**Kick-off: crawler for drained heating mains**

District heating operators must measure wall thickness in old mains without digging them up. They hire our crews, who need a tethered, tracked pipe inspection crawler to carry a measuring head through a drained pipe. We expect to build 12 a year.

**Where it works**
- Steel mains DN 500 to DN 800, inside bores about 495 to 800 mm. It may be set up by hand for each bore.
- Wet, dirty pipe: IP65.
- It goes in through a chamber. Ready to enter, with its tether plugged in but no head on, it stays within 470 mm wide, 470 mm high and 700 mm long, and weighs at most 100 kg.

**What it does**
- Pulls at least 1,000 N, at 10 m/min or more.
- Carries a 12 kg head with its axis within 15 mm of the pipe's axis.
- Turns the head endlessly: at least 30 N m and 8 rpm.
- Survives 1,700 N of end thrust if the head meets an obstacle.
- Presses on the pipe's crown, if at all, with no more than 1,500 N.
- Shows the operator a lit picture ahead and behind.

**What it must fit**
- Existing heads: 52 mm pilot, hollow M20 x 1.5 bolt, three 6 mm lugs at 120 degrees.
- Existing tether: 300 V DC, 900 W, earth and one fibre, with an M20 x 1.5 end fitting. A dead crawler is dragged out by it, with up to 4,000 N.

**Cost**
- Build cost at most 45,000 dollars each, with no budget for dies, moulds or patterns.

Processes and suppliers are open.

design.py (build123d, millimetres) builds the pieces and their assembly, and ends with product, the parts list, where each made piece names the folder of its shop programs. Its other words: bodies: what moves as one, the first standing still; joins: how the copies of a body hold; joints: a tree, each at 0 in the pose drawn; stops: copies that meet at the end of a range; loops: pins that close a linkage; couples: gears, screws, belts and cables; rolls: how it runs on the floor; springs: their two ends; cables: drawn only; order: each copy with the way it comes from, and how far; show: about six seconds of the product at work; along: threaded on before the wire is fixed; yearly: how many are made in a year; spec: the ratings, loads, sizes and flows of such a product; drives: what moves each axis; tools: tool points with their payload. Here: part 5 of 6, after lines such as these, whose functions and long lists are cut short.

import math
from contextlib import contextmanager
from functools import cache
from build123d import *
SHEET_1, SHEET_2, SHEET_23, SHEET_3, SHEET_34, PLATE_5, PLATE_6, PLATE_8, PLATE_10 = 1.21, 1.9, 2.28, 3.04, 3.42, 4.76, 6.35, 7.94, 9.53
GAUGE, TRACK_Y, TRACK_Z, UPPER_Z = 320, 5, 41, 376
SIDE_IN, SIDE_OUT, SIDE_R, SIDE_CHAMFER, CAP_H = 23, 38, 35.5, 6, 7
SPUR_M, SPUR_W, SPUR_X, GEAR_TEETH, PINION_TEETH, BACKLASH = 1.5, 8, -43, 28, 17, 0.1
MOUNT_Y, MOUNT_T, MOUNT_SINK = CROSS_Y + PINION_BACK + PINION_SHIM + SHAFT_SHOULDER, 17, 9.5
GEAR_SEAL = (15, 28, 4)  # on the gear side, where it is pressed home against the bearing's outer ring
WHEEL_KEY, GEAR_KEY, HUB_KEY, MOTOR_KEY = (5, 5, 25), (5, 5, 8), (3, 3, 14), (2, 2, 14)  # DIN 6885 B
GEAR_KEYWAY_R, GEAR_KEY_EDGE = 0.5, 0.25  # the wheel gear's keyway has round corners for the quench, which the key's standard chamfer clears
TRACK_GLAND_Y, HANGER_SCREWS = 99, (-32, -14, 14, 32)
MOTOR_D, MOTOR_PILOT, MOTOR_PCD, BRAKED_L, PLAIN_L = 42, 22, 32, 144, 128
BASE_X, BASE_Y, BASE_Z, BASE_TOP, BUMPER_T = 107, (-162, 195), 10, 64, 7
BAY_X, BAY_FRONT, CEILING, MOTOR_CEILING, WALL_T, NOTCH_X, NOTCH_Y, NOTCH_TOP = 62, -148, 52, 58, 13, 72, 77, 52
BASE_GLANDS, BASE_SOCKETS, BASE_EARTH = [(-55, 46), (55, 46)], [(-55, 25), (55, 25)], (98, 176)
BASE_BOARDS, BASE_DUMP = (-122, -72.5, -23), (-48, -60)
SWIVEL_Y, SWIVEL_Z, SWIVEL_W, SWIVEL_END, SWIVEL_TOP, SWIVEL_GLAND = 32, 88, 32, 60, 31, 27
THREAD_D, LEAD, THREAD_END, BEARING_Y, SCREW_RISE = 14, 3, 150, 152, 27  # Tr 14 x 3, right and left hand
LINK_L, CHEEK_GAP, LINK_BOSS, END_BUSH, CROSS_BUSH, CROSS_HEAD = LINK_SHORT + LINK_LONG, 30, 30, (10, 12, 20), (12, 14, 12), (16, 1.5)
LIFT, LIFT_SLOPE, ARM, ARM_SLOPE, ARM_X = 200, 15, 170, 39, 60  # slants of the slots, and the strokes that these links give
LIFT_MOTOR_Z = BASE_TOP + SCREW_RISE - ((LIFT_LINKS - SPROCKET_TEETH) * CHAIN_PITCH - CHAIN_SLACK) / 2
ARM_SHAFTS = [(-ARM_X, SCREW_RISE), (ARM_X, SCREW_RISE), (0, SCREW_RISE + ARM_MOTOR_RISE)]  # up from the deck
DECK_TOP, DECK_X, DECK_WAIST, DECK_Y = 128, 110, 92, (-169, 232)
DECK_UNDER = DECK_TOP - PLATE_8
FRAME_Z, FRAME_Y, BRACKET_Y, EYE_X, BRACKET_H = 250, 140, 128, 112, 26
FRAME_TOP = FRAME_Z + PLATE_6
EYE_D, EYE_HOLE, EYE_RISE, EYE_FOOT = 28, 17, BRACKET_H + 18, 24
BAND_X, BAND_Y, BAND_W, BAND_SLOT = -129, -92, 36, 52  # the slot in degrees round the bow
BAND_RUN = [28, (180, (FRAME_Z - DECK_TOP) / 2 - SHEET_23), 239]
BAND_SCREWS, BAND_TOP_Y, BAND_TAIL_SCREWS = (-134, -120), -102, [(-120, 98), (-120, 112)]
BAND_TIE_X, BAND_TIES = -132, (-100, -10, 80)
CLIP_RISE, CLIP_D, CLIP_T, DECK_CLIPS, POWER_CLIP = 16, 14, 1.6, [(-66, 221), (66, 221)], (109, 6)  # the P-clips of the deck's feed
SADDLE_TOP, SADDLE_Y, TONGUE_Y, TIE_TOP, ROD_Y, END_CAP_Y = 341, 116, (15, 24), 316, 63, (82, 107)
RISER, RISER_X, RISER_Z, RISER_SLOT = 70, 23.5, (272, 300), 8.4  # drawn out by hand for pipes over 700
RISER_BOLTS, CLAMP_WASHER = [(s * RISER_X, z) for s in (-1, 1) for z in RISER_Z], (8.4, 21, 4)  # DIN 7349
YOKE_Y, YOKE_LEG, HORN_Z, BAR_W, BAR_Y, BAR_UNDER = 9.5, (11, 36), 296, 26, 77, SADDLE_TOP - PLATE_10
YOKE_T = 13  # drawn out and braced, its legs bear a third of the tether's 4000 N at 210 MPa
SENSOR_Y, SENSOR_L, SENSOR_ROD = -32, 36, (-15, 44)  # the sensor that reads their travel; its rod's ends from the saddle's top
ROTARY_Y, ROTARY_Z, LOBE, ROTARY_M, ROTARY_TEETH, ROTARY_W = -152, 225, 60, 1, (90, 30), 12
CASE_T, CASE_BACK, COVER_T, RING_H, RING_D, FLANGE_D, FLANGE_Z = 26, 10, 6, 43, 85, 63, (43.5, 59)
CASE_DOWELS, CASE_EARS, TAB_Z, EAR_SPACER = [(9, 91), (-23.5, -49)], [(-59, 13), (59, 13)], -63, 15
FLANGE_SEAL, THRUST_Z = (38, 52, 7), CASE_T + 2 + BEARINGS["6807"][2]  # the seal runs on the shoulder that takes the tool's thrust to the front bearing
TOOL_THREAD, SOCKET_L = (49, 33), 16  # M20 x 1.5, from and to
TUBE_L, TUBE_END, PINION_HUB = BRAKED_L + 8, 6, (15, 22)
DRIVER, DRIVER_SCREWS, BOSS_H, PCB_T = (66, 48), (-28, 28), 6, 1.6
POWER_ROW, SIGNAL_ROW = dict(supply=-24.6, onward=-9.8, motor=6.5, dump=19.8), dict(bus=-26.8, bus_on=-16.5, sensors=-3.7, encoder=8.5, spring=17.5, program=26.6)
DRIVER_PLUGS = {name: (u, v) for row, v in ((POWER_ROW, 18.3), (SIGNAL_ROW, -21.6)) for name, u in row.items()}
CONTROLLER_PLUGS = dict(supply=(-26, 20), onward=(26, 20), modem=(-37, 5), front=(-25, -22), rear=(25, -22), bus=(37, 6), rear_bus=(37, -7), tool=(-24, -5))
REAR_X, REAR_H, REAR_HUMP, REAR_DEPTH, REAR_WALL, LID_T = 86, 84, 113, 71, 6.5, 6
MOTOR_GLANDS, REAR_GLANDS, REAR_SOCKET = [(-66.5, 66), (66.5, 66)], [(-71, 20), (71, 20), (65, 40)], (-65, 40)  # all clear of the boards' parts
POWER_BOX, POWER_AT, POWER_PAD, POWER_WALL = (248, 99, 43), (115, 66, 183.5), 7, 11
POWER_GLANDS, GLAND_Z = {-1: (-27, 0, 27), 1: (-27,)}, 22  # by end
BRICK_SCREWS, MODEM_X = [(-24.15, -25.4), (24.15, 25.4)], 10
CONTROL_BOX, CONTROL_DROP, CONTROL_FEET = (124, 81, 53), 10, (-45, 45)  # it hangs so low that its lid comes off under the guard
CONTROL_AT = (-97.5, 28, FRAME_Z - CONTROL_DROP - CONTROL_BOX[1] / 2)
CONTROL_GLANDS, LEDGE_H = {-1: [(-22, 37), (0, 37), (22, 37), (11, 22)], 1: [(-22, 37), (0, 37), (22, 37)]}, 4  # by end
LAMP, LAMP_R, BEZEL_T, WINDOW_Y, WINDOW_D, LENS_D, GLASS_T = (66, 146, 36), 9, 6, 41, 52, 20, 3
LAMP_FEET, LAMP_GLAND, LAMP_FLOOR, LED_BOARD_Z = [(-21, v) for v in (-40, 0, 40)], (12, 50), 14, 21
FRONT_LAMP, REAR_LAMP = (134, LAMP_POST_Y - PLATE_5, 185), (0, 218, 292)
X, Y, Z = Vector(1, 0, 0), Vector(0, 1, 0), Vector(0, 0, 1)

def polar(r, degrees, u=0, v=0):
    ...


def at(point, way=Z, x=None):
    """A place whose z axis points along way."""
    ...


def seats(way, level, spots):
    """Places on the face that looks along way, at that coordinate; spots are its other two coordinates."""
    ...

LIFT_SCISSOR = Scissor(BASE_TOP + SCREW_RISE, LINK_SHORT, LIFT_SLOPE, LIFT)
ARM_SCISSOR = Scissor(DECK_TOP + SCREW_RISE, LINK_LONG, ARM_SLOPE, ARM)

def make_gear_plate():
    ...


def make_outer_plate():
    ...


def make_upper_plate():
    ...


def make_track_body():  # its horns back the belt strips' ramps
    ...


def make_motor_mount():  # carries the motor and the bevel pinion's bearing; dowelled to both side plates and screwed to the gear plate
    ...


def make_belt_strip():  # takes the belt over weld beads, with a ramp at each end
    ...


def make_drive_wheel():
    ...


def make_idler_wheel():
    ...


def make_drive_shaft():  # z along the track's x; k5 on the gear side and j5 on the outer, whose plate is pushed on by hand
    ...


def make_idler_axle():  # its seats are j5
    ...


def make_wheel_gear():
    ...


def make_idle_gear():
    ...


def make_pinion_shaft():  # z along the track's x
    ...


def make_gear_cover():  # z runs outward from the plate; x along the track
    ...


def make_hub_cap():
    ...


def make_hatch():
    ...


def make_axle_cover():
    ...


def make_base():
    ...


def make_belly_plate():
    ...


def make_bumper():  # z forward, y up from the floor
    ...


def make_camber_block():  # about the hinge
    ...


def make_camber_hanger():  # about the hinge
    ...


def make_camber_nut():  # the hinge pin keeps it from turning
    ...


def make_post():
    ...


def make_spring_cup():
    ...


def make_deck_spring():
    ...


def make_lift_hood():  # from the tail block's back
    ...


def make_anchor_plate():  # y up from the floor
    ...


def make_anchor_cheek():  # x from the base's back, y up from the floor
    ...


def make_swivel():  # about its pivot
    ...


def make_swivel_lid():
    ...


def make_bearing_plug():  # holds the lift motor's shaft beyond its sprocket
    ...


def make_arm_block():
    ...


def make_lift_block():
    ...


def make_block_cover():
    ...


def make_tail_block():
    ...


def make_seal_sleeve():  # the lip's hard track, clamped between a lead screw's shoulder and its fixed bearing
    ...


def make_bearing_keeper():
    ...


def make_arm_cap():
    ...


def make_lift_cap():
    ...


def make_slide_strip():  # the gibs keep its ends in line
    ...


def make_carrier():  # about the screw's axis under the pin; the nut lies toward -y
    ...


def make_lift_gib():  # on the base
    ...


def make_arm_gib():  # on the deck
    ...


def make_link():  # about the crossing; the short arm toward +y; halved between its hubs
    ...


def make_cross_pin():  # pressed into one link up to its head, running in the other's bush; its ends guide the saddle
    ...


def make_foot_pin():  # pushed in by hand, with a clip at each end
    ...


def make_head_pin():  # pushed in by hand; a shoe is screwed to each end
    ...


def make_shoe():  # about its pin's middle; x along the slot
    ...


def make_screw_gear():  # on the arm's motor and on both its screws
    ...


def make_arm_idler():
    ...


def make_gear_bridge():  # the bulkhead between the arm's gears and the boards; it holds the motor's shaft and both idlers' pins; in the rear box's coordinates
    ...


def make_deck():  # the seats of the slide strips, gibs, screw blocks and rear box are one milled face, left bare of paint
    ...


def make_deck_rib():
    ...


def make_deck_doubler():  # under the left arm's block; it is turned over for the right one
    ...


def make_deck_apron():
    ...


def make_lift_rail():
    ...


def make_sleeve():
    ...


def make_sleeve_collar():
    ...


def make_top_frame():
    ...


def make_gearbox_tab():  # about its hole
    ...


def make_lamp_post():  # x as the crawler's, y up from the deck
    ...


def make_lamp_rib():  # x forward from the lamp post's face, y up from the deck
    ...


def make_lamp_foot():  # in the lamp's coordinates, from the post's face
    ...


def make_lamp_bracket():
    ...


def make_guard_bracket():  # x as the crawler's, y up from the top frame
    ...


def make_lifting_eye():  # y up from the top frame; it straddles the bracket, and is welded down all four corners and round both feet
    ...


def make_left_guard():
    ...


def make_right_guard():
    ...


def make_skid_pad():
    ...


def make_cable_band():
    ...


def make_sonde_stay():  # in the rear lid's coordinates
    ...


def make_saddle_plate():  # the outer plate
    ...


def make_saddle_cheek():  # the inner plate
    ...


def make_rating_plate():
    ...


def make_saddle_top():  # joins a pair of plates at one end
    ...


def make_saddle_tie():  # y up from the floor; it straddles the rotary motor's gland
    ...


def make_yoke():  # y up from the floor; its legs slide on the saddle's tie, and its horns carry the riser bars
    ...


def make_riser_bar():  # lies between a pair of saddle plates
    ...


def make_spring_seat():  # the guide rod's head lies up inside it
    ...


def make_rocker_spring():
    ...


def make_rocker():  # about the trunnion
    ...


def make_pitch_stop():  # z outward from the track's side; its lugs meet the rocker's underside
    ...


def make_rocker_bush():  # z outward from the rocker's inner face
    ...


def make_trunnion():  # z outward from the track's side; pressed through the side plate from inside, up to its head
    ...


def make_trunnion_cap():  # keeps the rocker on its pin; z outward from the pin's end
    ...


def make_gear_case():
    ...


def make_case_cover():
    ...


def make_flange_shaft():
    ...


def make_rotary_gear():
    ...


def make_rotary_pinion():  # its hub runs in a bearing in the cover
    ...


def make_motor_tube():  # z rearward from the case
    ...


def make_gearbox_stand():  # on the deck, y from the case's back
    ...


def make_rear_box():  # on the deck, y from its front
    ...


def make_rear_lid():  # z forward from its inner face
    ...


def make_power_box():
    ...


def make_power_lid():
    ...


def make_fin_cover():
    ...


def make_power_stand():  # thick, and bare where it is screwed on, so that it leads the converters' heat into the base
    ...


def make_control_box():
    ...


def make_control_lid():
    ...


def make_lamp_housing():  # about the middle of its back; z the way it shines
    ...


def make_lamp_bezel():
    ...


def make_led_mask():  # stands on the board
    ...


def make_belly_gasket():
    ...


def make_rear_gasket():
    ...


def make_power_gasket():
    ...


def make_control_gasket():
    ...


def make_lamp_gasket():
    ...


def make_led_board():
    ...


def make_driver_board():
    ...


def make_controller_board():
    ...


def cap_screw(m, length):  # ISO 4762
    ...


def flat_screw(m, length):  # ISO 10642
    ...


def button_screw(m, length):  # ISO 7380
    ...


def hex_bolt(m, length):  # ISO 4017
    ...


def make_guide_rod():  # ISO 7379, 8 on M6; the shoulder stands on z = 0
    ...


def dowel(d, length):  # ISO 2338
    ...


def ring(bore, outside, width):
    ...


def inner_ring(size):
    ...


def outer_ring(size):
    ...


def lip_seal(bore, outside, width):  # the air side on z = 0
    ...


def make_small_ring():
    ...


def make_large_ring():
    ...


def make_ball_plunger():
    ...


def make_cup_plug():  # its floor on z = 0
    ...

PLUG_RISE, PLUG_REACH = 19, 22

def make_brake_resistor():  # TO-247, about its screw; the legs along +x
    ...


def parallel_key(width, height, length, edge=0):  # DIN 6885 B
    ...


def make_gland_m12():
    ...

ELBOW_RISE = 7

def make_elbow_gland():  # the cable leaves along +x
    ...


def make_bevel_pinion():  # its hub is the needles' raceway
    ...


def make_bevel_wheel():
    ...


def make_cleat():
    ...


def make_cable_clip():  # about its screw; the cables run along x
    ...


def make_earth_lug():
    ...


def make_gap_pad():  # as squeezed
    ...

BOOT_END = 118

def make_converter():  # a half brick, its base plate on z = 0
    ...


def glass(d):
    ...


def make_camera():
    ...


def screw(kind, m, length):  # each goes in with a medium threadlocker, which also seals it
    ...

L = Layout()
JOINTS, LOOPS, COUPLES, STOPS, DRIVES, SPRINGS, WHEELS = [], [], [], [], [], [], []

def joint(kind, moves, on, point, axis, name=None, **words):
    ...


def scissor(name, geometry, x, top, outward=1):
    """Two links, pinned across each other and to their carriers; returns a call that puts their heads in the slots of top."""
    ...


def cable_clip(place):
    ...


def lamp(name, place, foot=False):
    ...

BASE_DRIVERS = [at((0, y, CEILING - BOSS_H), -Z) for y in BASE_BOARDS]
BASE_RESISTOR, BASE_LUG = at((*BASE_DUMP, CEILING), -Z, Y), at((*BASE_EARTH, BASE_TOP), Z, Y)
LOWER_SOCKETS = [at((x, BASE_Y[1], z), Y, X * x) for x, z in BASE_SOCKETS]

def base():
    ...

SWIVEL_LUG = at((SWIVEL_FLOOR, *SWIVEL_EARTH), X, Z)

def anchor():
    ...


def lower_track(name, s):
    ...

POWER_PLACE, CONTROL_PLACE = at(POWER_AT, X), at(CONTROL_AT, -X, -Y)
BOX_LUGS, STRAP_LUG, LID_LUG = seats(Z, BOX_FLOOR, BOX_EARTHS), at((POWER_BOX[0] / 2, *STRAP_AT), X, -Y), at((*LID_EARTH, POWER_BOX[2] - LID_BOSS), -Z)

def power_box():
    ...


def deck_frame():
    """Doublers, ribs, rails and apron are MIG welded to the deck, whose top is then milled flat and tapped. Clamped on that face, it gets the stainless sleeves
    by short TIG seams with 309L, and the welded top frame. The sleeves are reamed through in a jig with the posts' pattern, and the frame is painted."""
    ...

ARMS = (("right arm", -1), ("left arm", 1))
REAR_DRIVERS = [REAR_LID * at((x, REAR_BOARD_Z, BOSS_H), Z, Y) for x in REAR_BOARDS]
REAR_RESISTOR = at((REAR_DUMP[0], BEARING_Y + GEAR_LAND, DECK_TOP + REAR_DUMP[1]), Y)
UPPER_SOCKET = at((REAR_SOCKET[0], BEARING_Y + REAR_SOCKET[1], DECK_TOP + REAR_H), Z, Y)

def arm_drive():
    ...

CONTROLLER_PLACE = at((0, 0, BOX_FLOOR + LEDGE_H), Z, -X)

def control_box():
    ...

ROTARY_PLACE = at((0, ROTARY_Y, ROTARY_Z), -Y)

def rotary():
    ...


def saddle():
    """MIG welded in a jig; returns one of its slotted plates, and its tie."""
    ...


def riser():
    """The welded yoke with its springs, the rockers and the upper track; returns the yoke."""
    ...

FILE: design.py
def crawler():
    base()
    lift_heads = scissor("lift", LIFT_SCISSOR, 0, "deck")
    lower_track("right track", -1)
    lower_track("left track", 1)
    power_box()
    with L.group("deck set", Z, 260), L.within(body="deck"):
        rail = deck_frame()
        arm_drive()
        arm_heads = [scissor(name, ARM_SCISSOR, s * ARM_X, "saddle", s) for name, s in ARMS]
        control_box()
        L.fit("Cable band", at((BAND_X, BAND_Y, FRAME_Z), -Z), [-60 * Y, -100 * X])
        L.fit(screw("Button screw", 4, 8), seats(-Z, FRAME_Z - SHEET_23, [(x, BAND_TOP_Y) for x in BAND_SCREWS]), [-26 * Z, -80 * X])
        L.screws("Button screw", 4, 8, seats(Z, DECK_TOP + SHEET_23, BAND_TAIL_SCREWS))
        for spot in DECK_CLIPS:
            cable_clip(at((*spot, DECK_UNDER), -Z))
        lamp("front lamp", at(FRONT_LAMP, -Y), foot=True)
        lamp("rear lamp", at(REAR_LAMP, Y, Z))
    joint("slide", "deck", "base", (0, 0, DECK_TOP), Z, "lift", range=[0, LIFT])
    shoe = lift_heads()
    STOPS.extend({"joint": "lift", "at": end, "between": [shoe, rail]} for end in (0, LIFT))
    with L.within(body="deck"):
        rotary()
    with L.group("saddle set", Z, 260), L.within(body="saddle"):
        plate, tie = saddle()
    joint("slide", "saddle", "deck", (0, 0, SADDLE_TOP), Z, "arm", range=[0, ARM])
    shoe = [heads() for heads in arm_heads][-1]
    STOPS.extend({"joint": "arm", "at": end, "between": [shoe, plate]} for end in (0, ARM))
    LOOPS.extend({"type": "slot", "between": ["saddle", f"{name} front link"], "at": [s * ARM_X, 0, ARM_SCISSOR.cross_z], "axis": [1, 0, 0], "along": [0, 0, 1]} for name, s in ARMS)
    with L.group("riser set", Z, 170), L.within(body="riser"):
        yoke = riser()
    with L.within(body="saddle"):
        way_in = [145 * Y, 75 * X, 150 * Z]
        L.fit("Clamp washer", seats(Y, YOKE_Y + YOKE_T, RISER_BOLTS), way_in)
        bolt, upper_bolt = (L.screws("Cap screw", 8, 25, seats(Y, YOKE_Y + YOKE_T + CLAMP_WASHER[2], RISER_BOLTS[k::2]), path=way_in) for k in (0, 1))
    joint("slide", "riser", "saddle", (0, YOKE_Y, TIE_TOP), Z, range=[0, RISER], holds_by=[yoke, tie])
    STOPS.extend([{"joint": "riser", "at": 0, "between": [yoke, upper_bolt]}, {"joint": "riser", "at": RISER, "between": [yoke, bolt]}])
    anchor()


crawler()
PLACES = L.places


# ================================================================ cables
def on(body, *points):
    return [(body, Vector(p), None) for p in points]


def gland(body, face, way, length=19, wall=10):
    """A cable's way out through a gland whose seat is at face; reversed by into()."""
    return [(body, Vector(face) + way * d, way) for d in (-wall, length + 2)]


def into(stations):
    return [(body, p, way and -way) for body, p, way in stations[::-1]]


def cable(d, finish, *runs):
    stations = [station for run in runs for station in run]
    points = [p for _, p, _ in stations]
    heading = lambda k: sum(((b - a).normalized() for a, b in zip(points[max(k - 1, 0):k + 1], points[max(k, 1):k + 2])), Vector()).normalized()
    return {"d": d, "finish": finish, "through": [[body, [round(v, 1) for v in p], [round(v, 3) for v in way or heading(k)]] for k, (body, p, way) in enumerate(stations)]}


def power_gland(end, k):
    return gland("base", (POWER_AT[0] + GLAND_Z, POWER_AT[1] + end * POWER_BOX[0] / 2, POWER_AT[2] + POWER_GLANDS[end][k]), end * Y, wall=POWER_WALL + 1)


def in_power_box(*points):
    return on("base", *((POWER_PLACE * Pos(*p)).position for p in points))


POWER_CLIP_EYE = (POWER_PLACE * Pos(POWER_CLIP[0], (POWER_BOX[1] + CLIP_D) / 2, POWER_CLIP[1] + CLIP_RISE)).position


def over_power_box(k):
    """Out at the box's front and back along its top, the first two through its clip."""
    x, z, top = POWER_CLIP_EYE.X + (-3, 3, 11)[k], POWER_AT[2] + POWER_GLANDS[-1][k], POWER_AT[2] + POWER_BOX[1] / 2 + 3.5
    crest = max(top, z + 40)
    bow = [("base", Vector(x, -80 - (crest - z) / 2, (z + crest) / 2), Z), ("base", Vector(x, -80, crest), Y)]
    return power_gland(-1, k) + bow + [("base", Vector(x, y, top), Y) for y in (-30, 130)] + [("base", Vector(x, POWER_CLIP_EYE.Y + v, POWER_CLIP_EYE.Z), Y) for v in (-6, 6)]


def control_gland(end, k):
    v, out = CONTROL_GLANDS[end][k]
    return gland("deck", (CONTROL_AT[0] - out, CONTROL_AT[1] + end * CONTROL_BOX[0] / 2, CONTROL_AT[2] + v), end * Y, wall=8)


def base_gland(k):
    return gland("base", (BASE_GLANDS[k][0], BASE_Y[1], BASE_GLANDS[k][1]), Y, wall=50)


def rear_gland(k):
    return gland("deck", (REAR_GLANDS[k][0], BEARING_Y + REAR_GLANDS[k][1], DECK_TOP + REAR_H), Z, wall=8)


def motor_gland(k):
    return gland("deck", (MOTOR_GLANDS[k][0], BEARING_Y, DECK_TOP + MOTOR_GLANDS[k][1]), -Y, wall=WALL_T)


def plug(body, board, spot, name):
    """The top of a socket: Micro-Fit for power, GH for signals."""
    return on(body, (board * Pos(*spot, PCB_T + (9 if name in POWER_ROW else 4))).position)


def base_plug(k, name):
    return plug("base", BASE_DRIVERS[k], DRIVER_PLUGS[name], name)


def rear_plug(k, name):
    return plug("deck", REAR_DRIVERS[k], DRIVER_PLUGS[name], name)


def control_plug(name):
    return plug("deck", CONTROL_PLACE * CONTROLLER_PLACE, CONTROLLER_PLUGS[name], name)


def outlet(body, place, *points):
    """Where a wire leaves a bought part along its +x."""
    return [(body, (place * Pos(*p)).position, Plane(place).x_dir) for p in points]


def angled_plug(body, place):
    return outlet(body, place, (4, 0, PLUG_RISE), (PLUG_REACH + 2, 0, PLUG_RISE))


def lug(place):
    return outlet("base", place, (16, 0, 2.1))


def jumper(d, finish, start, end, bow):
    """A short lead from socket to socket, bowed away from the boards."""
    (body, a, _), (_, b, _) = start + end
    return cable(d, finish, start, on(body, *(a + (b - a) * t + bow for t in (0.25, 0.75))), end)


def driver_leads(socket, away, order):
    """Supply and bus from driver to driver, and the signal cores of each motor's cable on to their own socket."""
    chains = ((3.5, "red rubber", "onward", "supply"), (2, "blue rubber", "bus_on", "bus"))
    return ([jumper(d, finish, socket(a, out), socket(b, inlet), away * 12) for a, b in zip(order, order[1:]) for d, finish, out, inlet in chains]
            + [jumper(2, "grey rubber", socket(k, "motor"), socket(k, "sensors"), away * 6) for k in order])


def dump_leads(body, place, by, socket):
    return [cable(1.5, "white rubber", outlet(body, place, (21, s * 5.4, 2.7)), on(body, *(Vector(p) + s * X for p in by)), socket) for s in (-1, 1)]


def track_inside(name, frame):
    """From the gland's inner end to the motor's back."""
    return on(name, *((frame * Pos(*p)).position for p in ((-18, TRACK_GLAND_Y, 0), (-6, TRACK_GLAND_Y - 2.5, 0), (0, MOUNT_Y + BRAKED_L, 0))))


def lower_track_cables(name, s, k):
    """From the driver to the socket in the base's back, from its plug to the track's gland, and on to the motor."""
    x, y, start, (u, z) = s * (GAUGE / 2 - SIDE_OUT - ELBOW_RISE), TRACK_Y + TRACK_GLAND_Y, BASE_BOARDS[k], BASE_SOCKETS[k]
    return [cable(6, BEIGE, base_plug(k, "motor"), on("base", (7 + s * 12, start - 10, 22), (s * 42, start + 60, 19), (s * 46, 60, 22)), [("base", Vector(u, v, z), Y) for v in (140, BASE_Y[1] + 8)]),
            cable(6, BEIGE, angled_plug("base", LOWER_SOCKETS[k]), on(name, (s * 112, 196, 36)), [(name, Vector(x, v, TRACK_Z), -Y) for v in (160, y + 22, y + 2)]),
            cable(4, "black rubber", on(name, (x, y, TRACK_Z)), track_inside(name, Pos(s * GAUGE / 2, TRACK_Y, TRACK_Z) * Rot(0, 90 - s * 90, 0)))]


def in_band(k, degrees):
    """A cable's place inside the band's bow, counted up from its foot."""
    r = BAND_RUN[1][1] - 3.2
    return "deck", Vector((BAND_X if degrees else BAND_TIE_X) + 4 - 8 * k, *polar(r, -90 - degrees, BAND_Y - BAND_RUN[0], (FRAME_Z + DECK_TOP) / 2)), Vector(0, *polar(1, 180 - degrees))


def on_tail(k, y):
    x, _, z = in_band(k, 0)[1]
    return "deck", Vector(x, y, z), -Y


def deck_supply(k):
    """It hangs free from the clip on the power box to the first under the deck, which rises from 127 below that one to 73 above it, so the bight is least slack as drawn.
    From there on it rides with the deck: across under it, forward on the band's tail, and round its bow."""
    x, z = in_band(k, 0)[1].X, CONTROL_AT[2] + CONTROL_GLANDS[-1][k][0]
    clips = [("deck", Vector(u + end, y - CLIP_RISE - 3 + 6 * k, DECK_UNDER - CLIP_D / 2), -X) for u, y in DECK_CLIPS[::-1] for end in (6, -6)]
    bight = on("base", (128 + 2 * k, 203 + 8 * k, 230)) + on("deck", (115 + 2 * k, 206 + 7 * k, 120))
    inside = in_power_box(((-77, -25, 34), (MODEM_X - 20, 0, 18))[k])
    return cable(6, BEIGE, inside, over_power_box(k), bight, clips,
                 on("deck", (-94 - 3 * k, 192 + 5 * k, 110), (-115 - 6 * k, 170 + 3 * k, 120)), [on_tail(k, y) for y in (130, 0)], [in_band(k, a) for a in (0, 60, 180 - BAND_SLOT)],
                 on("deck", (x - 2, -122 + 6 * k, 232), (x - 4, -98 + 10 * k, z + 18 - 6 * k)), into(control_gland(-1, k)), on("deck", (-130, -15, 198))[:k], control_plug(("supply", "modem")[k]))


def cable_tie(k0, k1):
    """Through the band and round both cables."""
    (_, a, way), (_, b, _) = k0, k1
    middle, inward = (a + b) / 2, way.cross(X)
    return cable(1.2, "black plastic", on("deck", *(middle + X * u + inward * v for u, v in ((0, -6.3), (7, -5.5), (7.7, 0), (4, 3.7), (-4, 3.7), (-7.7, 0), (-7, -5.5), (0, -6.3)))))


def lamp_leads(place):
    return [cable(1.5, "red rubber", on("deck", *((place * Pos(*p)).position for p in ((LAMP_GLAND[0], LAMP_GLAND[1], LAMP_FLOOR), *way))))
            for way in (((11, 53, 17), (7, 54, LED_BOARD_Z)), ((8, 36, 17), (2, 20, 17), (2, 9.5, 17)), ((15, 36, 17), (16, 0, 17), (13, -22, 17), (7, -28, LED_BOARD_Z)))]


BEIGE, GREEN, EARTH = "#c9b98f rubber", "#5f8f4a rubber", "#7fb82e rubber"
SWIVEL = Vector(0, BASE_Y[1] + SWIVEL_Y, SWIVEL_Z)
FRONT_PLACE, REAR_PLACE = at(FRONT_LAMP, -Y), at(REAR_LAMP, Y, Z)

# 300 V DC, 4 A: from the van, through the tether, to both fused converters, which lose 15 W each in steady driving and cut back at 90 C.
# Earth: the tether's core has a screw in the swivel and one in the power box; straps go on to the box's lid and to the base.
# The van's stop button opens the 300 V rail and so cuts all drives: the brakes fall in, and the lead screws keep the upper track braced.
# 36 V, 14 A, rear converter: the base's three drivers (lift, left track, right track).
# 36 V, 14 A, front converter: modem and controller; from the controller the rear box's three drivers (upper track, arm, tool rotation).
# Each rail passes three contacts a pole. Each driver has a 7 A fuse, a shunt in its feed and one in each phase, whose current a comparator limits to the gearhead's peak torque:
# 5.3 A for tracks, lift and arm, whose sensor plugs carry a link, and 2.2 A without it, which is 14.7 N m at the tool rotation's gearhead.
# The controller sums the feed shunts' readings and keeps each rail under 14 A, and all six drivers together under 18 A, so that the tether gives 880 W at most. Above 39 V one driver on each rail chops into its brake resistor.
# 36 V from the controller: each lamp behind a 0.5 A fuse, and the tool behind a switch and a 2 A fuse. The tool's Ethernet pairs go through slip ring and controller to the modem.
# Each motor's cable carries its three phases, Hall sensors, encoder and brake, all to its own driver; lift and arm have absolute encoders and need no homing.
# The slip ring's encoder reports to the tool rotation's driver, and the springs' sensor to the arm's.
# 12 V, 0.5 A, controller: both cameras, whose video goes by the modem and the tether's fibre.
# CAN and the enable line join the controller to all six drivers; a link in the last driver of each chain ends the bus with 120 ohm.
CABLES = [
    cable(12, "#d9772e rubber", [("base", SWIVEL + Y * (SWIVEL_END + v), Y) for v in (20, BOOT_END)], on("base", (-50, 472, 76), (-220, 454, 48), (-355, 358, 30), (-455, 268, 18), (-540, 160, 8), (-600, 70, 6))),
    cable(6, "black rubber", [("base", SWIVEL + (0, SWIVEL_END - 7, 0), -Y)], gland("base", SWIVEL + (0, SWIVEL_GLAND, SWIVEL_TOP), Z, wall=6), on("base", (34, 260, 174), (110, 260, 162)),
          into(power_gland(1, 0)), in_power_box((99, -26, 26))),
    cable(2.5, EARTH, lug(Pos(SWIVEL) * SWIVEL_LUG), on("base", *(SWIVEL + p for p in ((6, 28, 19), (8, 40, 12), (3, SWIVEL_END - 7, 3))))),
    cable(2.5, EARTH, lug(POWER_PLACE * BOX_LUGS[0]), in_power_box((102, -30, 15), (112, -29, 20))),
    cable(2.5, EARTH, lug(POWER_PLACE * BOX_LUGS[1]), in_power_box((87, -12, 16), (80, -4, 24), (56, -14, 25), (36, -23, 30)), into(lug(POWER_PLACE * LID_LUG))),
    cable(2.5, EARTH, lug(POWER_PLACE * STRAP_LUG), on("base", (119, 194, 140), (112, 195, 108), (104, 209, 86), (99, 206, 67)), into(lug(BASE_LUG))),
    cable(3, "red rubber", in_power_box((99, -26, 26), (95, -18, 26), (88, -12, 30.3))),
    cable(3, "red rubber", in_power_box((41, -10, 37), (-19, -10, 37))),
    cable(2, "red rubber", in_power_box((-19, 12, 37), (-13, 12, 29), (-10.5, 12, 19))),
    cable(2, "yellow rubber", in_power_box((99, -26, 26), (70, -10, 20), (30, -5, 18))),
    cable(6, GREEN, in_power_box((41, 22, 36), (20, 27, 32), (-16, 28, 28), (-70, 27, 24)), over_power_box(2), on("base", (148, 232, 210), (148, 252, 150), (136, 258, 96), (86, 250, 52)), into(base_gland(1)),
          on("base", (50, 90, 42), (40, 20, 30), (0, -26, 22)), base_plug(2, "supply")),
    *lower_track_cables("right track", -1, 0), *lower_track_cables("left track", 1, 1),
    cable(5, "black rubber", base_plug(2, "motor"), on("base", (6, -26, 27), (2, 6, LIFT_MOTOR_Z - 2), (0, BEARING_Y - PLAIN_L, LIFT_MOTOR_Z))),
    *driver_leads(base_plug, -Z, (2, 1, 0)), *driver_leads(rear_plug, -Y * 0.8, (0, 1, 2)),
    jumper(2, "grey rubber", base_plug(2, "motor"), base_plug(2, "encoder"), -8 * Z), jumper(2, "grey rubber", rear_plug(1, "motor"), rear_plug(1, "encoder"), -7 * Y),
    *dump_leads("base", BASE_RESISTOR, [(-40, -28, 38), (-10, -32, 30), (14, -39, 30)], base_plug(2, "dump")),
    *dump_leads("deck", REAR_RESISTOR, [(18, 190, 148), (8, 196, 168), (-14, 197, 186)], rear_plug(1, "dump")),
    jumper(2, "blue rubber", control_plug("onward"), control_plug("rear_bus"), -8 * X), jumper(2, "blue rubber", rear_plug(0, "supply"), rear_plug(0, "bus"), -6 * Y),  # the bus cores of the rear box's feed
    deck_supply(0), deck_supply(1), cable_tie(*(in_band(k, 180 - BAND_SLOT) for k in (0, 1))), *(cable_tie(on_tail(0, y), on_tail(1, y)) for y in BAND_TIES),
    # This lead and the upper track's lie in loops that are long enough for the whole lift, and the whole arm and riser.
    cable(6, BEIGE, control_plug("bus"), on("deck", (-129, 70, 183)), control_gland(1, 0), on("deck", (-138, 125, 171), (-146, 126, 155), (-150, 108, 147), (-150, 80, 147), (-148, 30, 150), (-128, 8, 149), (-108, 30, 148), (-114, 76, 148), (-120, 130, 146)),
          on("base", (-134, 212, 128), (-122, 250, 84), (-86, 252, 52)), into(base_gland(0)), on("base", (-50, 90, 43), (-38, 30, 36)), base_plug(2, "bus")),
    cable(6, BEIGE, control_plug("onward"), control_gland(1, 1), on("deck", (-126, 142, 222), (-110, 160, 250), (-86, 170, 256)), into(rear_gland(0)), on("deck", (-74, 186, 191), (-72, 198, 174)), rear_plug(0, "supply")),
    cable(5, BEIGE, control_plug("rear"), control_gland(1, 2), on("deck", (-122, 150, 250), (-60, 156, 286), (24, 164, 302)), into(gland("deck", (REAR_PLACE * Pos(*LAMP_GLAND)).position, -Y, wall=LAMP_FLOOR))),
    cable(5, BEIGE, control_plug("front"), control_gland(-1, 2), on("deck", (-118, -104, 222), (-100, -126, 212), (-80, -134, 207), (-30, -127, 199.5), (0, -126.5, 199), (30, -127, 199.5), (80, -134, 208), (120, -120, 226), (140, -126, 235)),
          into(gland("deck", (FRONT_PLACE * Pos(*LAMP_GLAND)).position, Y, wall=LAMP_FLOOR))),
    cable(5, BEIGE, control_plug("tool"), control_gland(-1, 3), on("deck", (-114, -100, 211), (-98, -124, 219), (-76, -136, 221), (-46, -138, 222), (-22, -132, 223))),
    cable(6, GREEN, rear_plug(0, "motor"), [("deck", (UPPER_SOCKET * Pos(0, 0, v)).position, Z) for v in (-10, 8)]),
    cable(6, GREEN, angled_plug("deck", UPPER_SOCKET), on("deck", (-72, 238, 242), (-88, 232, 286), (-90, 186, 326), (-98, 130, 330), (-102, 60, 312)),
          on("upper track", (-104, 6, 324), (-104, -6, UPPER_Z - 14), (-104, 36, UPPER_Z + 10), (-92, 88, UPPER_Z + 4)),
          into(gland("upper track", (-SIDE_OUT, TRACK_GLAND_Y, UPPER_Z), -X)), track_inside("upper track", Pos(0, 0, UPPER_Z))),
    cable(3, "black rubber", [("riser", Vector(ARM_X, SENSOR_Y, SADDLE_TOP - SENSOR_L), -Z)], on("riser", (64, -18, 293), (70, 17, 308), (71, 64, 319)),
          [("riser", Vector(70, (BAR_Y + END_CAP_Y[0]) / 2, z), Z) for z in (BAR_UNDER + 1, SADDLE_TOP)], on("riser", (84, 80, 358), (102, 66, 353), (104, 30, 336)),
          on("deck", (104, 20, 312), (104, 60, 304), (100, 130, 330), (84, 184, 320), (70, 194, 272)), into(rear_gland(2)), on("deck", (58, 194, 190), (36, 200, 187)), rear_plug(1, "spring")),
    cable(5, "black rubber", rear_plug(2, "motor"), on("deck", (50, 197, 187), (65.5, 185, 194)), motor_gland(1), on("deck", (48, 108, 208), (32, 88, 240), (18, 60, 276)),
          into(gland("deck", (0, ROTARY_Y + TUBE_L, ROTARY_Z + LOBE), Y, wall=TUBE_L - BRAKED_L))),
    cable(5, BEIGE, rear_plug(2, "encoder"), on("deck", (74, 187, 189)), rear_gland(1), on("deck", (90, 166, 260), (128, 146, 263), (134, 100, 262), (134, -100, 262), (136, -136, 265), (123, -157, 276), (98, -153, 273), (62, -146, 259), (40, -143, 246), (21, -135, 232))),
    cable(5, "black rubber", rear_plug(1, "motor"), on("deck", (-50, 197, 187), (-65.5, 185, 194)), motor_gland(0), on("deck", (-41, 104, 200), (-36, 56, 206), (-MOTOR_D / 2, 32, DECK_TOP + ARM_SHAFTS[2][1]))),
    cable(4, "black rubber", on("flange", *((ROTARY_PLACE * Pos(*p)).position for p in ((6.5, 0, -48), (1, 0, -30), (0, 0, CASE_T + 2 - SOCKET_L))))),
    *lamp_leads(FRONT_PLACE), *lamp_leads(REAR_PLACE),
    # The sling lowers the folded crawler into the pipe: steel rope in a coiled sleeve from both rear eyes to a snap hook.
    *(cable(11, "#9a9da0 steel", [("deck", Vector(s * (EYE_X + u), BRACKET_Y, FRAME_TOP + EYE_RISE - 2), -s * X) for u in (4, -2)],
            on("deck", (s * 95, 148, 296), (s * 94, 202, 266), (s * 66, 245, 220), (0, 250, 186))) for s in (-1, 1)),
    cable(4, "stainless steel", on("deck", (0, 250, 193), (-7, 258, 176), (-14, 252, 146), (-10, 241, 138), (-5, 239, 154), (-1, 241, 180), (0, 250, 193))),
]
SHOW = [{"light": True, "seconds": 0.4}, {"move": {"roll": 300}, "seconds": 1.4, "steady": True},
        {"move": {"right track camber": 30, "left track camber": 30, "riser": 40}, "seconds": 0.6},  # these are set by hand before a run
        {"move": {"lift": 130, "arm": 140}, "seconds": 1.8}, {"move": {"upper springs": 7}, "seconds": 0.3},
        {"move": {"tool rotation": 360, "upper track sprocket": -360}, "seconds": 1.8, "steady": True}]

if __name__ == "__main__":
    assembly = Compound(children=[
        *[place * make_base() for place in PLACES["Base"]],  # Base
        *[place * make_driver_board() for place in PLACES["Driver board"]],  # Driver board
        *[place * make_slide_strip() for place in PLACES["Slide strip"]],  # Slide strip
        *[place * make_carrier() for place in PLACES["Carrier"]],  # Carrier
        *[place * make_tail_block() for place in PLACES["Tail block"]],  # Tail block
        *[place * make_lift_block() for place in PLACES["Lift block"]],  # Lift block
        *[place * make_seal_sleeve() for place in PLACES["Seal sleeve"]],  # Seal sleeve
        *[place * make_bearing_keeper() for place in PLACES["Bearing keeper"]],  # Bearing keeper
        *[place * make_block_cover() for place in PLACES["Block cover"]],  # Block cover
        *[place * make_lift_cap() for place in PLACES["Lift cap"]],  # Lift cap
        *[place * make_lift_gib() for place in PLACES["Lift gib"]],  # Lift gib
        *[place * make_bearing_plug() for place in PLACES["Bearing plug"]],  # Bearing plug
        *[place * make_belly_gasket() for place in PLACES["Belly gasket"]],  # Belly gasket
        *[place * make_belly_plate() for place in PLACES["Belly plate"]],  # Belly plate
        *[place * make_bumper() for place in PLACES["Bumper"]],  # Bumper
        *[place * make_lift_hood() for place in PLACES["Lift hood"]],  # Lift hood
        *[place * make_spring_cup() for place in PLACES["Spring cup"]],  # Spring cup
        *[place * make_post() for place in PLACES["Post"]],  # Post
        *[place * make_deck_spring() for place in PLACES["Deck spring"]],  # Deck spring
        *[place * make_link() for place in PLACES["Link"]],  # Link
        *[place * make_cross_pin() for place in PLACES["Cross pin"]],  # Cross pin
        *[place * make_foot_pin() for place in PLACES["Foot pin"]],  # Foot pin
        *[place * make_track_body() for place in PLACES["Track body"]],  # Track body
        *[place * make_motor_mount() for place in PLACES["Motor mount"]],  # Motor mount
        *[place * make_gear_plate() for place in PLACES["Gear plate"]],  # Gear plate
        *[place * make_pinion_shaft() for place in PLACES["Pinion shaft"]],  # Pinion shaft
        *[place * make_belt_strip() for place in PLACES["Belt strip"]],  # Belt strip
        *[place * make_drive_shaft() for place in PLACES["Drive shaft"]],  # Drive shaft
        *[place * make_drive_wheel() for place in PLACES["Drive wheel"]],  # Drive wheel
        *[place * make_idler_wheel() for place in PLACES["Idler wheel"]],  # Idler wheel
        *[place * make_idler_axle() for place in PLACES["Idler axle"]],  # Idler axle
        *[place * make_outer_plate() for place in PLACES["Outer plate"]],  # Outer plate
        *[place * make_wheel_gear() for place in PLACES["Wheel gear"]],  # Wheel gear
        *[place * make_idle_gear() for place in PLACES["Idle gear"]],  # Idle gear
        *[place * make_hub_cap() for place in PLACES["Hub cap"]],  # Hub cap
        *[place * make_hatch() for place in PLACES["Hatch"]],  # Hatch
        *[place * make_camber_hanger() for place in PLACES["Camber hanger"]],  # Camber hanger
        *[place * make_camber_block() for place in PLACES["Camber block"]],  # Camber block
        *[place * make_camber_nut() for place in PLACES["Camber nut"]],  # Camber nut
        *[place * make_gear_cover() for place in PLACES["Gear cover"]],  # Gear cover
        *[place * make_power_box() for place in PLACES["Power box"]],  # Power box
        *[place * make_power_gasket() for place in PLACES["Power gasket"]],  # Power gasket
        *[place * make_power_lid() for place in PLACES["Power lid"]],  # Power lid
        *[place * make_fin_cover() for place in PLACES["Fin cover"]],  # Fin cover
        *[place * make_power_stand() for place in PLACES["Power stand"]],  # Power stand
        *[place * make_deck() for place in PLACES["Deck"]],  # Deck
        *[place * make_deck_doubler() for place in PLACES["Deck doubler"]],  # Deck doubler
        *[place * make_deck_rib() for place in PLACES["Deck rib"]],  # Deck rib
        *[place * make_lift_rail() for place in PLACES["Lift rail"]],  # Lift rail
        *[place * make_deck_apron() for place in PLACES["Deck apron"]],  # Deck apron
        *[place * make_sleeve() for place in PLACES["Sleeve"]],  # Sleeve
        *[place * make_sleeve_collar() for place in PLACES["Sleeve collar"]],  # Sleeve collar

        *[place * make_top_frame() for place in PLACES["Top frame"]],  # Top frame
        *[place * make_gearbox_tab() for place in PLACES["Gearbox tab"]],  # Gearbox tab
        *[place * make_lamp_bracket() for place in PLACES["Lamp bracket"]],  # Lamp bracket
        *[place * make_guard_bracket() for place in PLACES["Guard bracket"]],  # Guard bracket
        *[place * make_lifting_eye() for place in PLACES["Lifting eye"]],  # Lifting eye
        *[place * make_left_guard() for place in PLACES["Left guard"]],  # Left guard
        *[place * make_right_guard() for place in PLACES["Right guard"]],  # Right guard
        *[place * make_lamp_post() for place in PLACES["Lamp post"]],  # Lamp post
        *[place * make_lamp_rib() for place in PLACES["Lamp rib"]],  # Lamp rib
        *[place * make_skid_pad() for place in PLACES["Skid pad"]],  # Skid pad
        *[place * make_arm_gib() for place in PLACES["Arm gib"]],  # Arm gib
        *[place * make_rear_box() for place in PLACES["Rear box"]],  # Rear box
        *[place * make_screw_gear() for place in PLACES["Screw gear"]],  # Screw gear
        *[place * make_arm_idler() for place in PLACES["Arm idler"]],  # Arm idler
        *[place * make_gear_bridge() for place in PLACES["Gear bridge"]],  # Gear bridge
        *[place * make_rear_gasket() for place in PLACES["Rear gasket"]],  # Rear gasket
        *[place * make_rear_lid() for place in PLACES["Rear lid"]],  # Rear lid
        *[place * make_arm_block() for place in PLACES["Arm block"]],  # Arm block
        *[place * make_arm_cap() for place in PLACES["Arm cap"]],  # Arm cap
        *[place * make_sonde_stay() for place in PLACES["Sonde stay"]],  # Sonde stay
        *[place * make_control_box() for place in PLACES["Control box"]],  # Control box
        *[place * make_controller_board() for place in PLACES["Controller board"]],  # Controller board
        *[place * make_control_gasket() for place in PLACES["Control gasket"]],  # Control gasket
        *[place * make_control_lid() for place in PLACES["Control lid"]],  # Control lid
        *[place * make_cable_band() for place in PLACES["Cable band"]],  # Cable band
        *[place * make_lamp_housing() for place in PLACES["Lamp housing"]],  # Lamp housing
        *[place * make_led_board() for place in PLACES["LED board"]],  # LED board
        *[place * make_led_mask() for place in PLACES["LED mask"]],  # LED mask
        *[place * make_lamp_gasket() for place in PLACES["Lamp gasket"]],  # Lamp gasket
        *[place * make_lamp_bezel() for place in PLACES["Lamp bezel"]],  # Lamp bezel
        *[place * make_lamp_foot() for place in PLACES["Lamp foot"]],  # Lamp foot
        *[place * make_head_pin() for place in PLACES["Head pin"]],  # Head pin
        *[place * make_shoe() for place in PLACES["Shoe"]],  # Shoe
        *[place * make_gearbox_stand() for place in PLACES["Gearbox stand"]],  # Gearbox stand
        *[place * make_gear_case() for place in PLACES["Gear case"]],  # Gear case
        *[place * make_rotary_pinion() for place in PLACES["Rotary pinion"]],  # Rotary pinion
        *[place * make_case_cover() for place in PLACES["Case cover"]],  # Case cover
        *[place * make_flange_shaft() for place in PLACES["Flange shaft"]],  # Flange shaft
        *[place * make_rotary_gear() for place in PLACES["Rotary gear"]],  # Rotary gear
        *[place * make_motor_tube() for place in PLACES["Motor tube"]],  # Motor tube
        *[place * make_saddle_cheek() for place in PLACES["Saddle cheek"]],  # Saddle cheek
        *[place * make_saddle_top() for place in PLACES["Saddle top"]],  # Saddle top
        *[place * make_saddle_plate() for place in PLACES["Saddle plate"]],  # Saddle plate
        *[place * make_saddle_tie() for place in PLACES["Saddle tie"]],  # Saddle tie
        *[place * make_rating_plate() for place in PLACES["Rating plate"]],  # Rating plate
        *[place * make_yoke() for place in PLACES["Yoke"]],  # Yoke
        *[place * make_riser_bar() for place in PLACES["Riser bar"]],  # Riser bar
        *[place * make_spring_seat() for place in PLACES["Spring seat"]],  # Spring seat
        *[place * make_rocker_spring() for place in PLACES["Rocker spring"]],  # Rocker spring
        *[place * make_upper_plate() for place in PLACES["Upper plate"]],  # Upper plate
        *[place * make_axle_cover() for place in PLACES["Axle cover"]],  # Axle cover
        *[place * make_pitch_stop() for place in PLACES["Pitch stop"]],  # Pitch stop
        *[place * make_rocker() for place in PLACES["Rocker"]],  # Rocker
        *[place * make_rocker_bush() for place in PLACES["Rocker bush"]],  # Rocker bush
        *[place * make_trunnion() for place in PLACES["Trunnion"]],  # Trunnion
        *[place * make_trunnion_cap() for place in PLACES["Trunnion cap"]],  # Trunnion cap
        *[place * make_anchor_plate() for place in PLACES["Anchor plate"]],  # Anchor plate
        *[place * make_anchor_cheek() for place in PLACES["Anchor cheek"]],  # Anchor cheek
        *[place * make_swivel() for place in PLACES["Swivel"]],  # Swivel
        *[place * make_swivel_lid() for place in PLACES["Swivel lid"]],  # Swivel lid
        *[place * make_ball_plunger() for place in PLACES["Ball plunger"]],  # Ball plunger
        *[place * inner_ring("6000") for place in PLACES["Bearing 6000 inner"]],  # Bearing 6000 inner
        *[place * outer_ring("6000") for place in PLACES["Bearing 6000 outer"]],  # Bearing 6000 outer
        *[place * inner_ring("6001") for place in PLACES["Bearing 6001 inner"]],  # Bearing 6001 inner
        *[place * outer_ring("6001") for place in PLACES["Bearing 6001 outer"]],  # Bearing 6001 outer
        *[place * inner_ring("6802") for place in PLACES["Bearing 6802 inner"]],  # Bearing 6802 inner
        *[place * outer_ring("6802") for place in PLACES["Bearing 6802 outer"]],  # Bearing 6802 outer
        *[place * inner_ring("6804") for place in PLACES["Bearing 6804 inner"]],  # Bearing 6804 inner
        *[place * outer_ring("6804") for place in PLACES["Bearing 6804 outer"]],  # Bearing 6804 outer
        *[place * inner_ring("6805") for place in PLACES["Bearing 6805 inner"]],  # Bearing 6805 inner
        *[place * outer_ring("6805") for place in PLACES["Bearing 6805 outer"]],  # Bearing 6805 outer
        *[place * inner_ring("6807") for place in PLACES["Bearing 6807 inner"]],  # Bearing 6807 inner
        *[place * outer_ring("6807") for place in PLACES["Bearing 6807 outer"]],  # Bearing 6807 outer
        *[place * inner_ring("688") for place in PLACES["Bearing 688 inner"]],  # Bearing 688 inner
        *[place * outer_ring("688") for place in PLACES["Bearing 688 outer"]],  # Bearing 688 outer
        *[place * inner_ring("6902") for place in PLACES["Bearing 6902 inner"]],  # Bearing 6902 inner
        *[place * outer_ring("6902") for place in PLACES["Bearing 6902 outer"]],  # Bearing 6902 outer
        *[place * make_bevel_pinion() for place in PLACES["Bevel pinion"]],  # Bevel pinion
        *[place * make_bevel_wheel() for place in PLACES["Bevel wheel"]],  # Bevel wheel
        *[place * ring(5.3, 10, CONTROL_DROP) for place in PLACES["Box spacer"]],  # Box spacer
        *[place * make_brake_resistor() for place in PLACES["Brake resistor"]],  # Brake resistor
        *[place * button_screw(3, 10) for place in PLACES["Button screw M3x10"]],  # Button screw M3x10
        *[place * button_screw(3, 12) for place in PLACES["Button screw M3x12"]],  # Button screw M3x12
        *[place * button_screw(3, 14) for place in PLACES["Button screw M3x14"]],  # Button screw M3x14
        *[place * button_screw(3, 6) for place in PLACES["Button screw M3x6"]],  # Button screw M3x6
        *[place * button_screw(3, 8) for place in PLACES["Button screw M3x8"]],  # Button screw M3x8
        *[place * button_screw(4, 14) for place in PLACES["Button screw M4x14"]],  # Button screw M4x14
        *[place * button_screw(4, 20) for place in PLACES["Button screw M4x20"]],  # Button screw M4x20
        *[place * button_screw(4, 6) for place in PLACES["Button screw M4x6"]],  # Button screw M4x6
        *[place * button_screw(4, 8) for place in PLACES["Button screw M4x8"]],  # Button screw M4x8
        *[place * button_screw(5, 10) for place in PLACES["Button screw M5x10"]],  # Button screw M5x10
        *[place * button_screw(5, 12) for place in PLACES["Button screw M5x12"]],  # Button screw M5x12
        *[place * button_screw(5, 14) for place in PLACES["Button screw M5x14"]],  # Button screw M5x14
        *[place * button_screw(5, 25) for place in PLACES["Button screw M5x25"]],  # Button screw M5x25
        *[place * button_screw(6, 16) for place in PLACES["Button screw M6x16"]],  # Button screw M6x16
        *[place * make_cable_clip() for place in PLACES["Cable clip"]],  # Cable clip
        *[place * make_camera() for place in PLACES["Camera"]],  # Camera
        *[place * glass(LENS_D + 4) for place in PLACES["Camera glass"]],  # Camera glass
        *[place * cap_screw(10, 120) for place in PLACES["Cap screw M10x120"]],  # Cap screw M10x120
        *[place * cap_screw(3, 10) for place in PLACES["Cap screw M3x10"]],  # Cap screw M3x10
        *[place * cap_screw(3, 16) for place in PLACES["Cap screw M3x16"]],  # Cap screw M3x16
        *[place * cap_screw(3, 8) for place in PLACES["Cap screw M3x8"]],  # Cap screw M3x8
        *[place * cap_screw(4, 10) for place in PLACES["Cap screw M4x10"]],  # Cap screw M4x10
        *[place * cap_screw(4, 12) for place in PLACES["Cap screw M4x12"]],  # Cap screw M4x12
        *[place * cap_screw(4, 20) for place in PLACES["Cap screw M4x20"]],  # Cap screw M4x20
        *[place * cap_screw(4, 30) for place in PLACES["Cap screw M4x30"]],  # Cap screw M4x30
        *[place * cap_screw(4, 60) for place in PLACES["Cap screw M4x60"]],  # Cap screw M4x60
        *[place * cap_screw(5, 16) for place in PLACES["Cap screw M5x16"]],  # Cap screw M5x16
        *[place * cap_screw(5, 20) for place in PLACES["Cap screw M5x20"]],  # Cap screw M5x20
        *[place * cap_screw(5, 30) for place in PLACES["Cap screw M5x30"]],  # Cap screw M5x30
        *[place * cap_screw(5, 55) for place in PLACES["Cap screw M5x55"]],  # Cap screw M5x55
        *[place * cap_screw(5, 8) for place in PLACES["Cap screw M5x8"]],  # Cap screw M5x8
        *[place * cap_screw(6, 16) for place in PLACES["Cap screw M6x16"]],  # Cap screw M6x16
        *[place * cap_screw(6, 20) for place in PLACES["Cap screw M6x20"]],  # Cap screw M6x20
        *[place * cap_screw(8, 25) for place in PLACES["Cap screw M8x25"]],  # Cap screw M8x25
        *[place * make_small_ring() for place in PLACES["Circlip 15"]],  # Circlip 15
        *[place * make_large_ring() for place in PLACES["Circlip 25"]],  # Circlip 25
        *[place * ring(*CLAMP_WASHER) for place in PLACES["Clamp washer"]],  # Clamp washer
        *[place * make_cleat() for place in PLACES["Cleat"]],  # Cleat
        *[place * make_converter() for place in PLACES["Converter"]],  # Converter
        *[place * ring(*CROSS_BUSH) for place in PLACES["Cross bush"]],  # Cross bush
        *[place * make_cup_plug() for place in PLACES["Cup plug"]],  # Cup plug
        *[place * dowel(3, 12) for place in PLACES["Dowel 3x12"]],  # Dowel 3x12
        *[place * dowel(4, 16) for place in PLACES["Dowel 4x16"]],  # Dowel 4x16
        *[place * dowel(8, 20) for place in PLACES["Dowel 8x20"]],  # Dowel 8x20
        *[place * dowel(8, 24) for place in PLACES["Dowel 8x24"]],  # Dowel 8x24
        *[place * dowel(8, 35) for place in PLACES["Dowel 8x35"]],  # Dowel 8x35
        *[place * ring(5.3, 12, EAR_SPACER) for place in PLACES["Ear spacer"]],  # Ear spacer
        *[place * make_earth_lug() for place in PLACES["Earth lug"]],  # Earth lug
        *[place * make_elbow_gland() for place in PLACES["Elbow gland"]],  # Elbow gland
        *[place * ring(*END_BUSH) for place in PLACES["End bush"]],  # End bush
        *[place * ring(4.3, 16, 1) for place in PLACES["End washer"]],  # End washer
        *[place * lip_seal(*FLANGE_SEAL) for place in PLACES["Flange seal"]],  # Flange seal
        *[place * flat_screw(3, 12) for place in PLACES["Flat screw M3x12"]],  # Flat screw M3x12
        *[place * flat_screw(3, 6) for place in PLACES["Flat screw M3x6"]],  # Flat screw M3x6
        *[place * flat_screw(3, 8) for place in PLACES["Flat screw M3x8"]],  # Flat screw M3x8
        *[place * flat_screw(4, 10) for place in PLACES["Flat screw M4x10"]],  # Flat screw M4x10
        *[place * flat_screw(6, 16) for place in PLACES["Flat screw M6x16"]],  # Flat screw M6x16
        *[place * flat_screw(6, 25) for place in PLACES["Flat screw M6x25"]],  # Flat screw M6x25
        *[place * make_gap_pad() for place in PLACES["Gap pad"]],  # Gap pad
        *[place * parallel_key(*GEAR_KEY, GEAR_KEY_EDGE) for place in PLACES["Gear key"]],  # Gear key
        *[place * lip_seal(*GEAR_SEAL) for place in PLACES["Gear seal"]],  # Gear seal
        *[place * make_gland_m12() for place in PLACES["Gland M12"]],  # Gland M12
        *[place * make_guide_rod() for place in PLACES["Guide rod"]],  # Guide rod
        *[place * hex_bolt(5, 16) for place in PLACES["Hex bolt M5x16"]],  # Hex bolt M5x16
        *[place * hex_bolt(8, 20) for place in PLACES["Hex bolt M8x20"]],  # Hex bolt M8x20
        *[place * parallel_key(*HUB_KEY) for place in PLACES["Hub key"]],  # Hub key
        *[place * ring(8.04, 10, SPUR_W) for place in PLACES["Idle bush"]],  # Idle bush
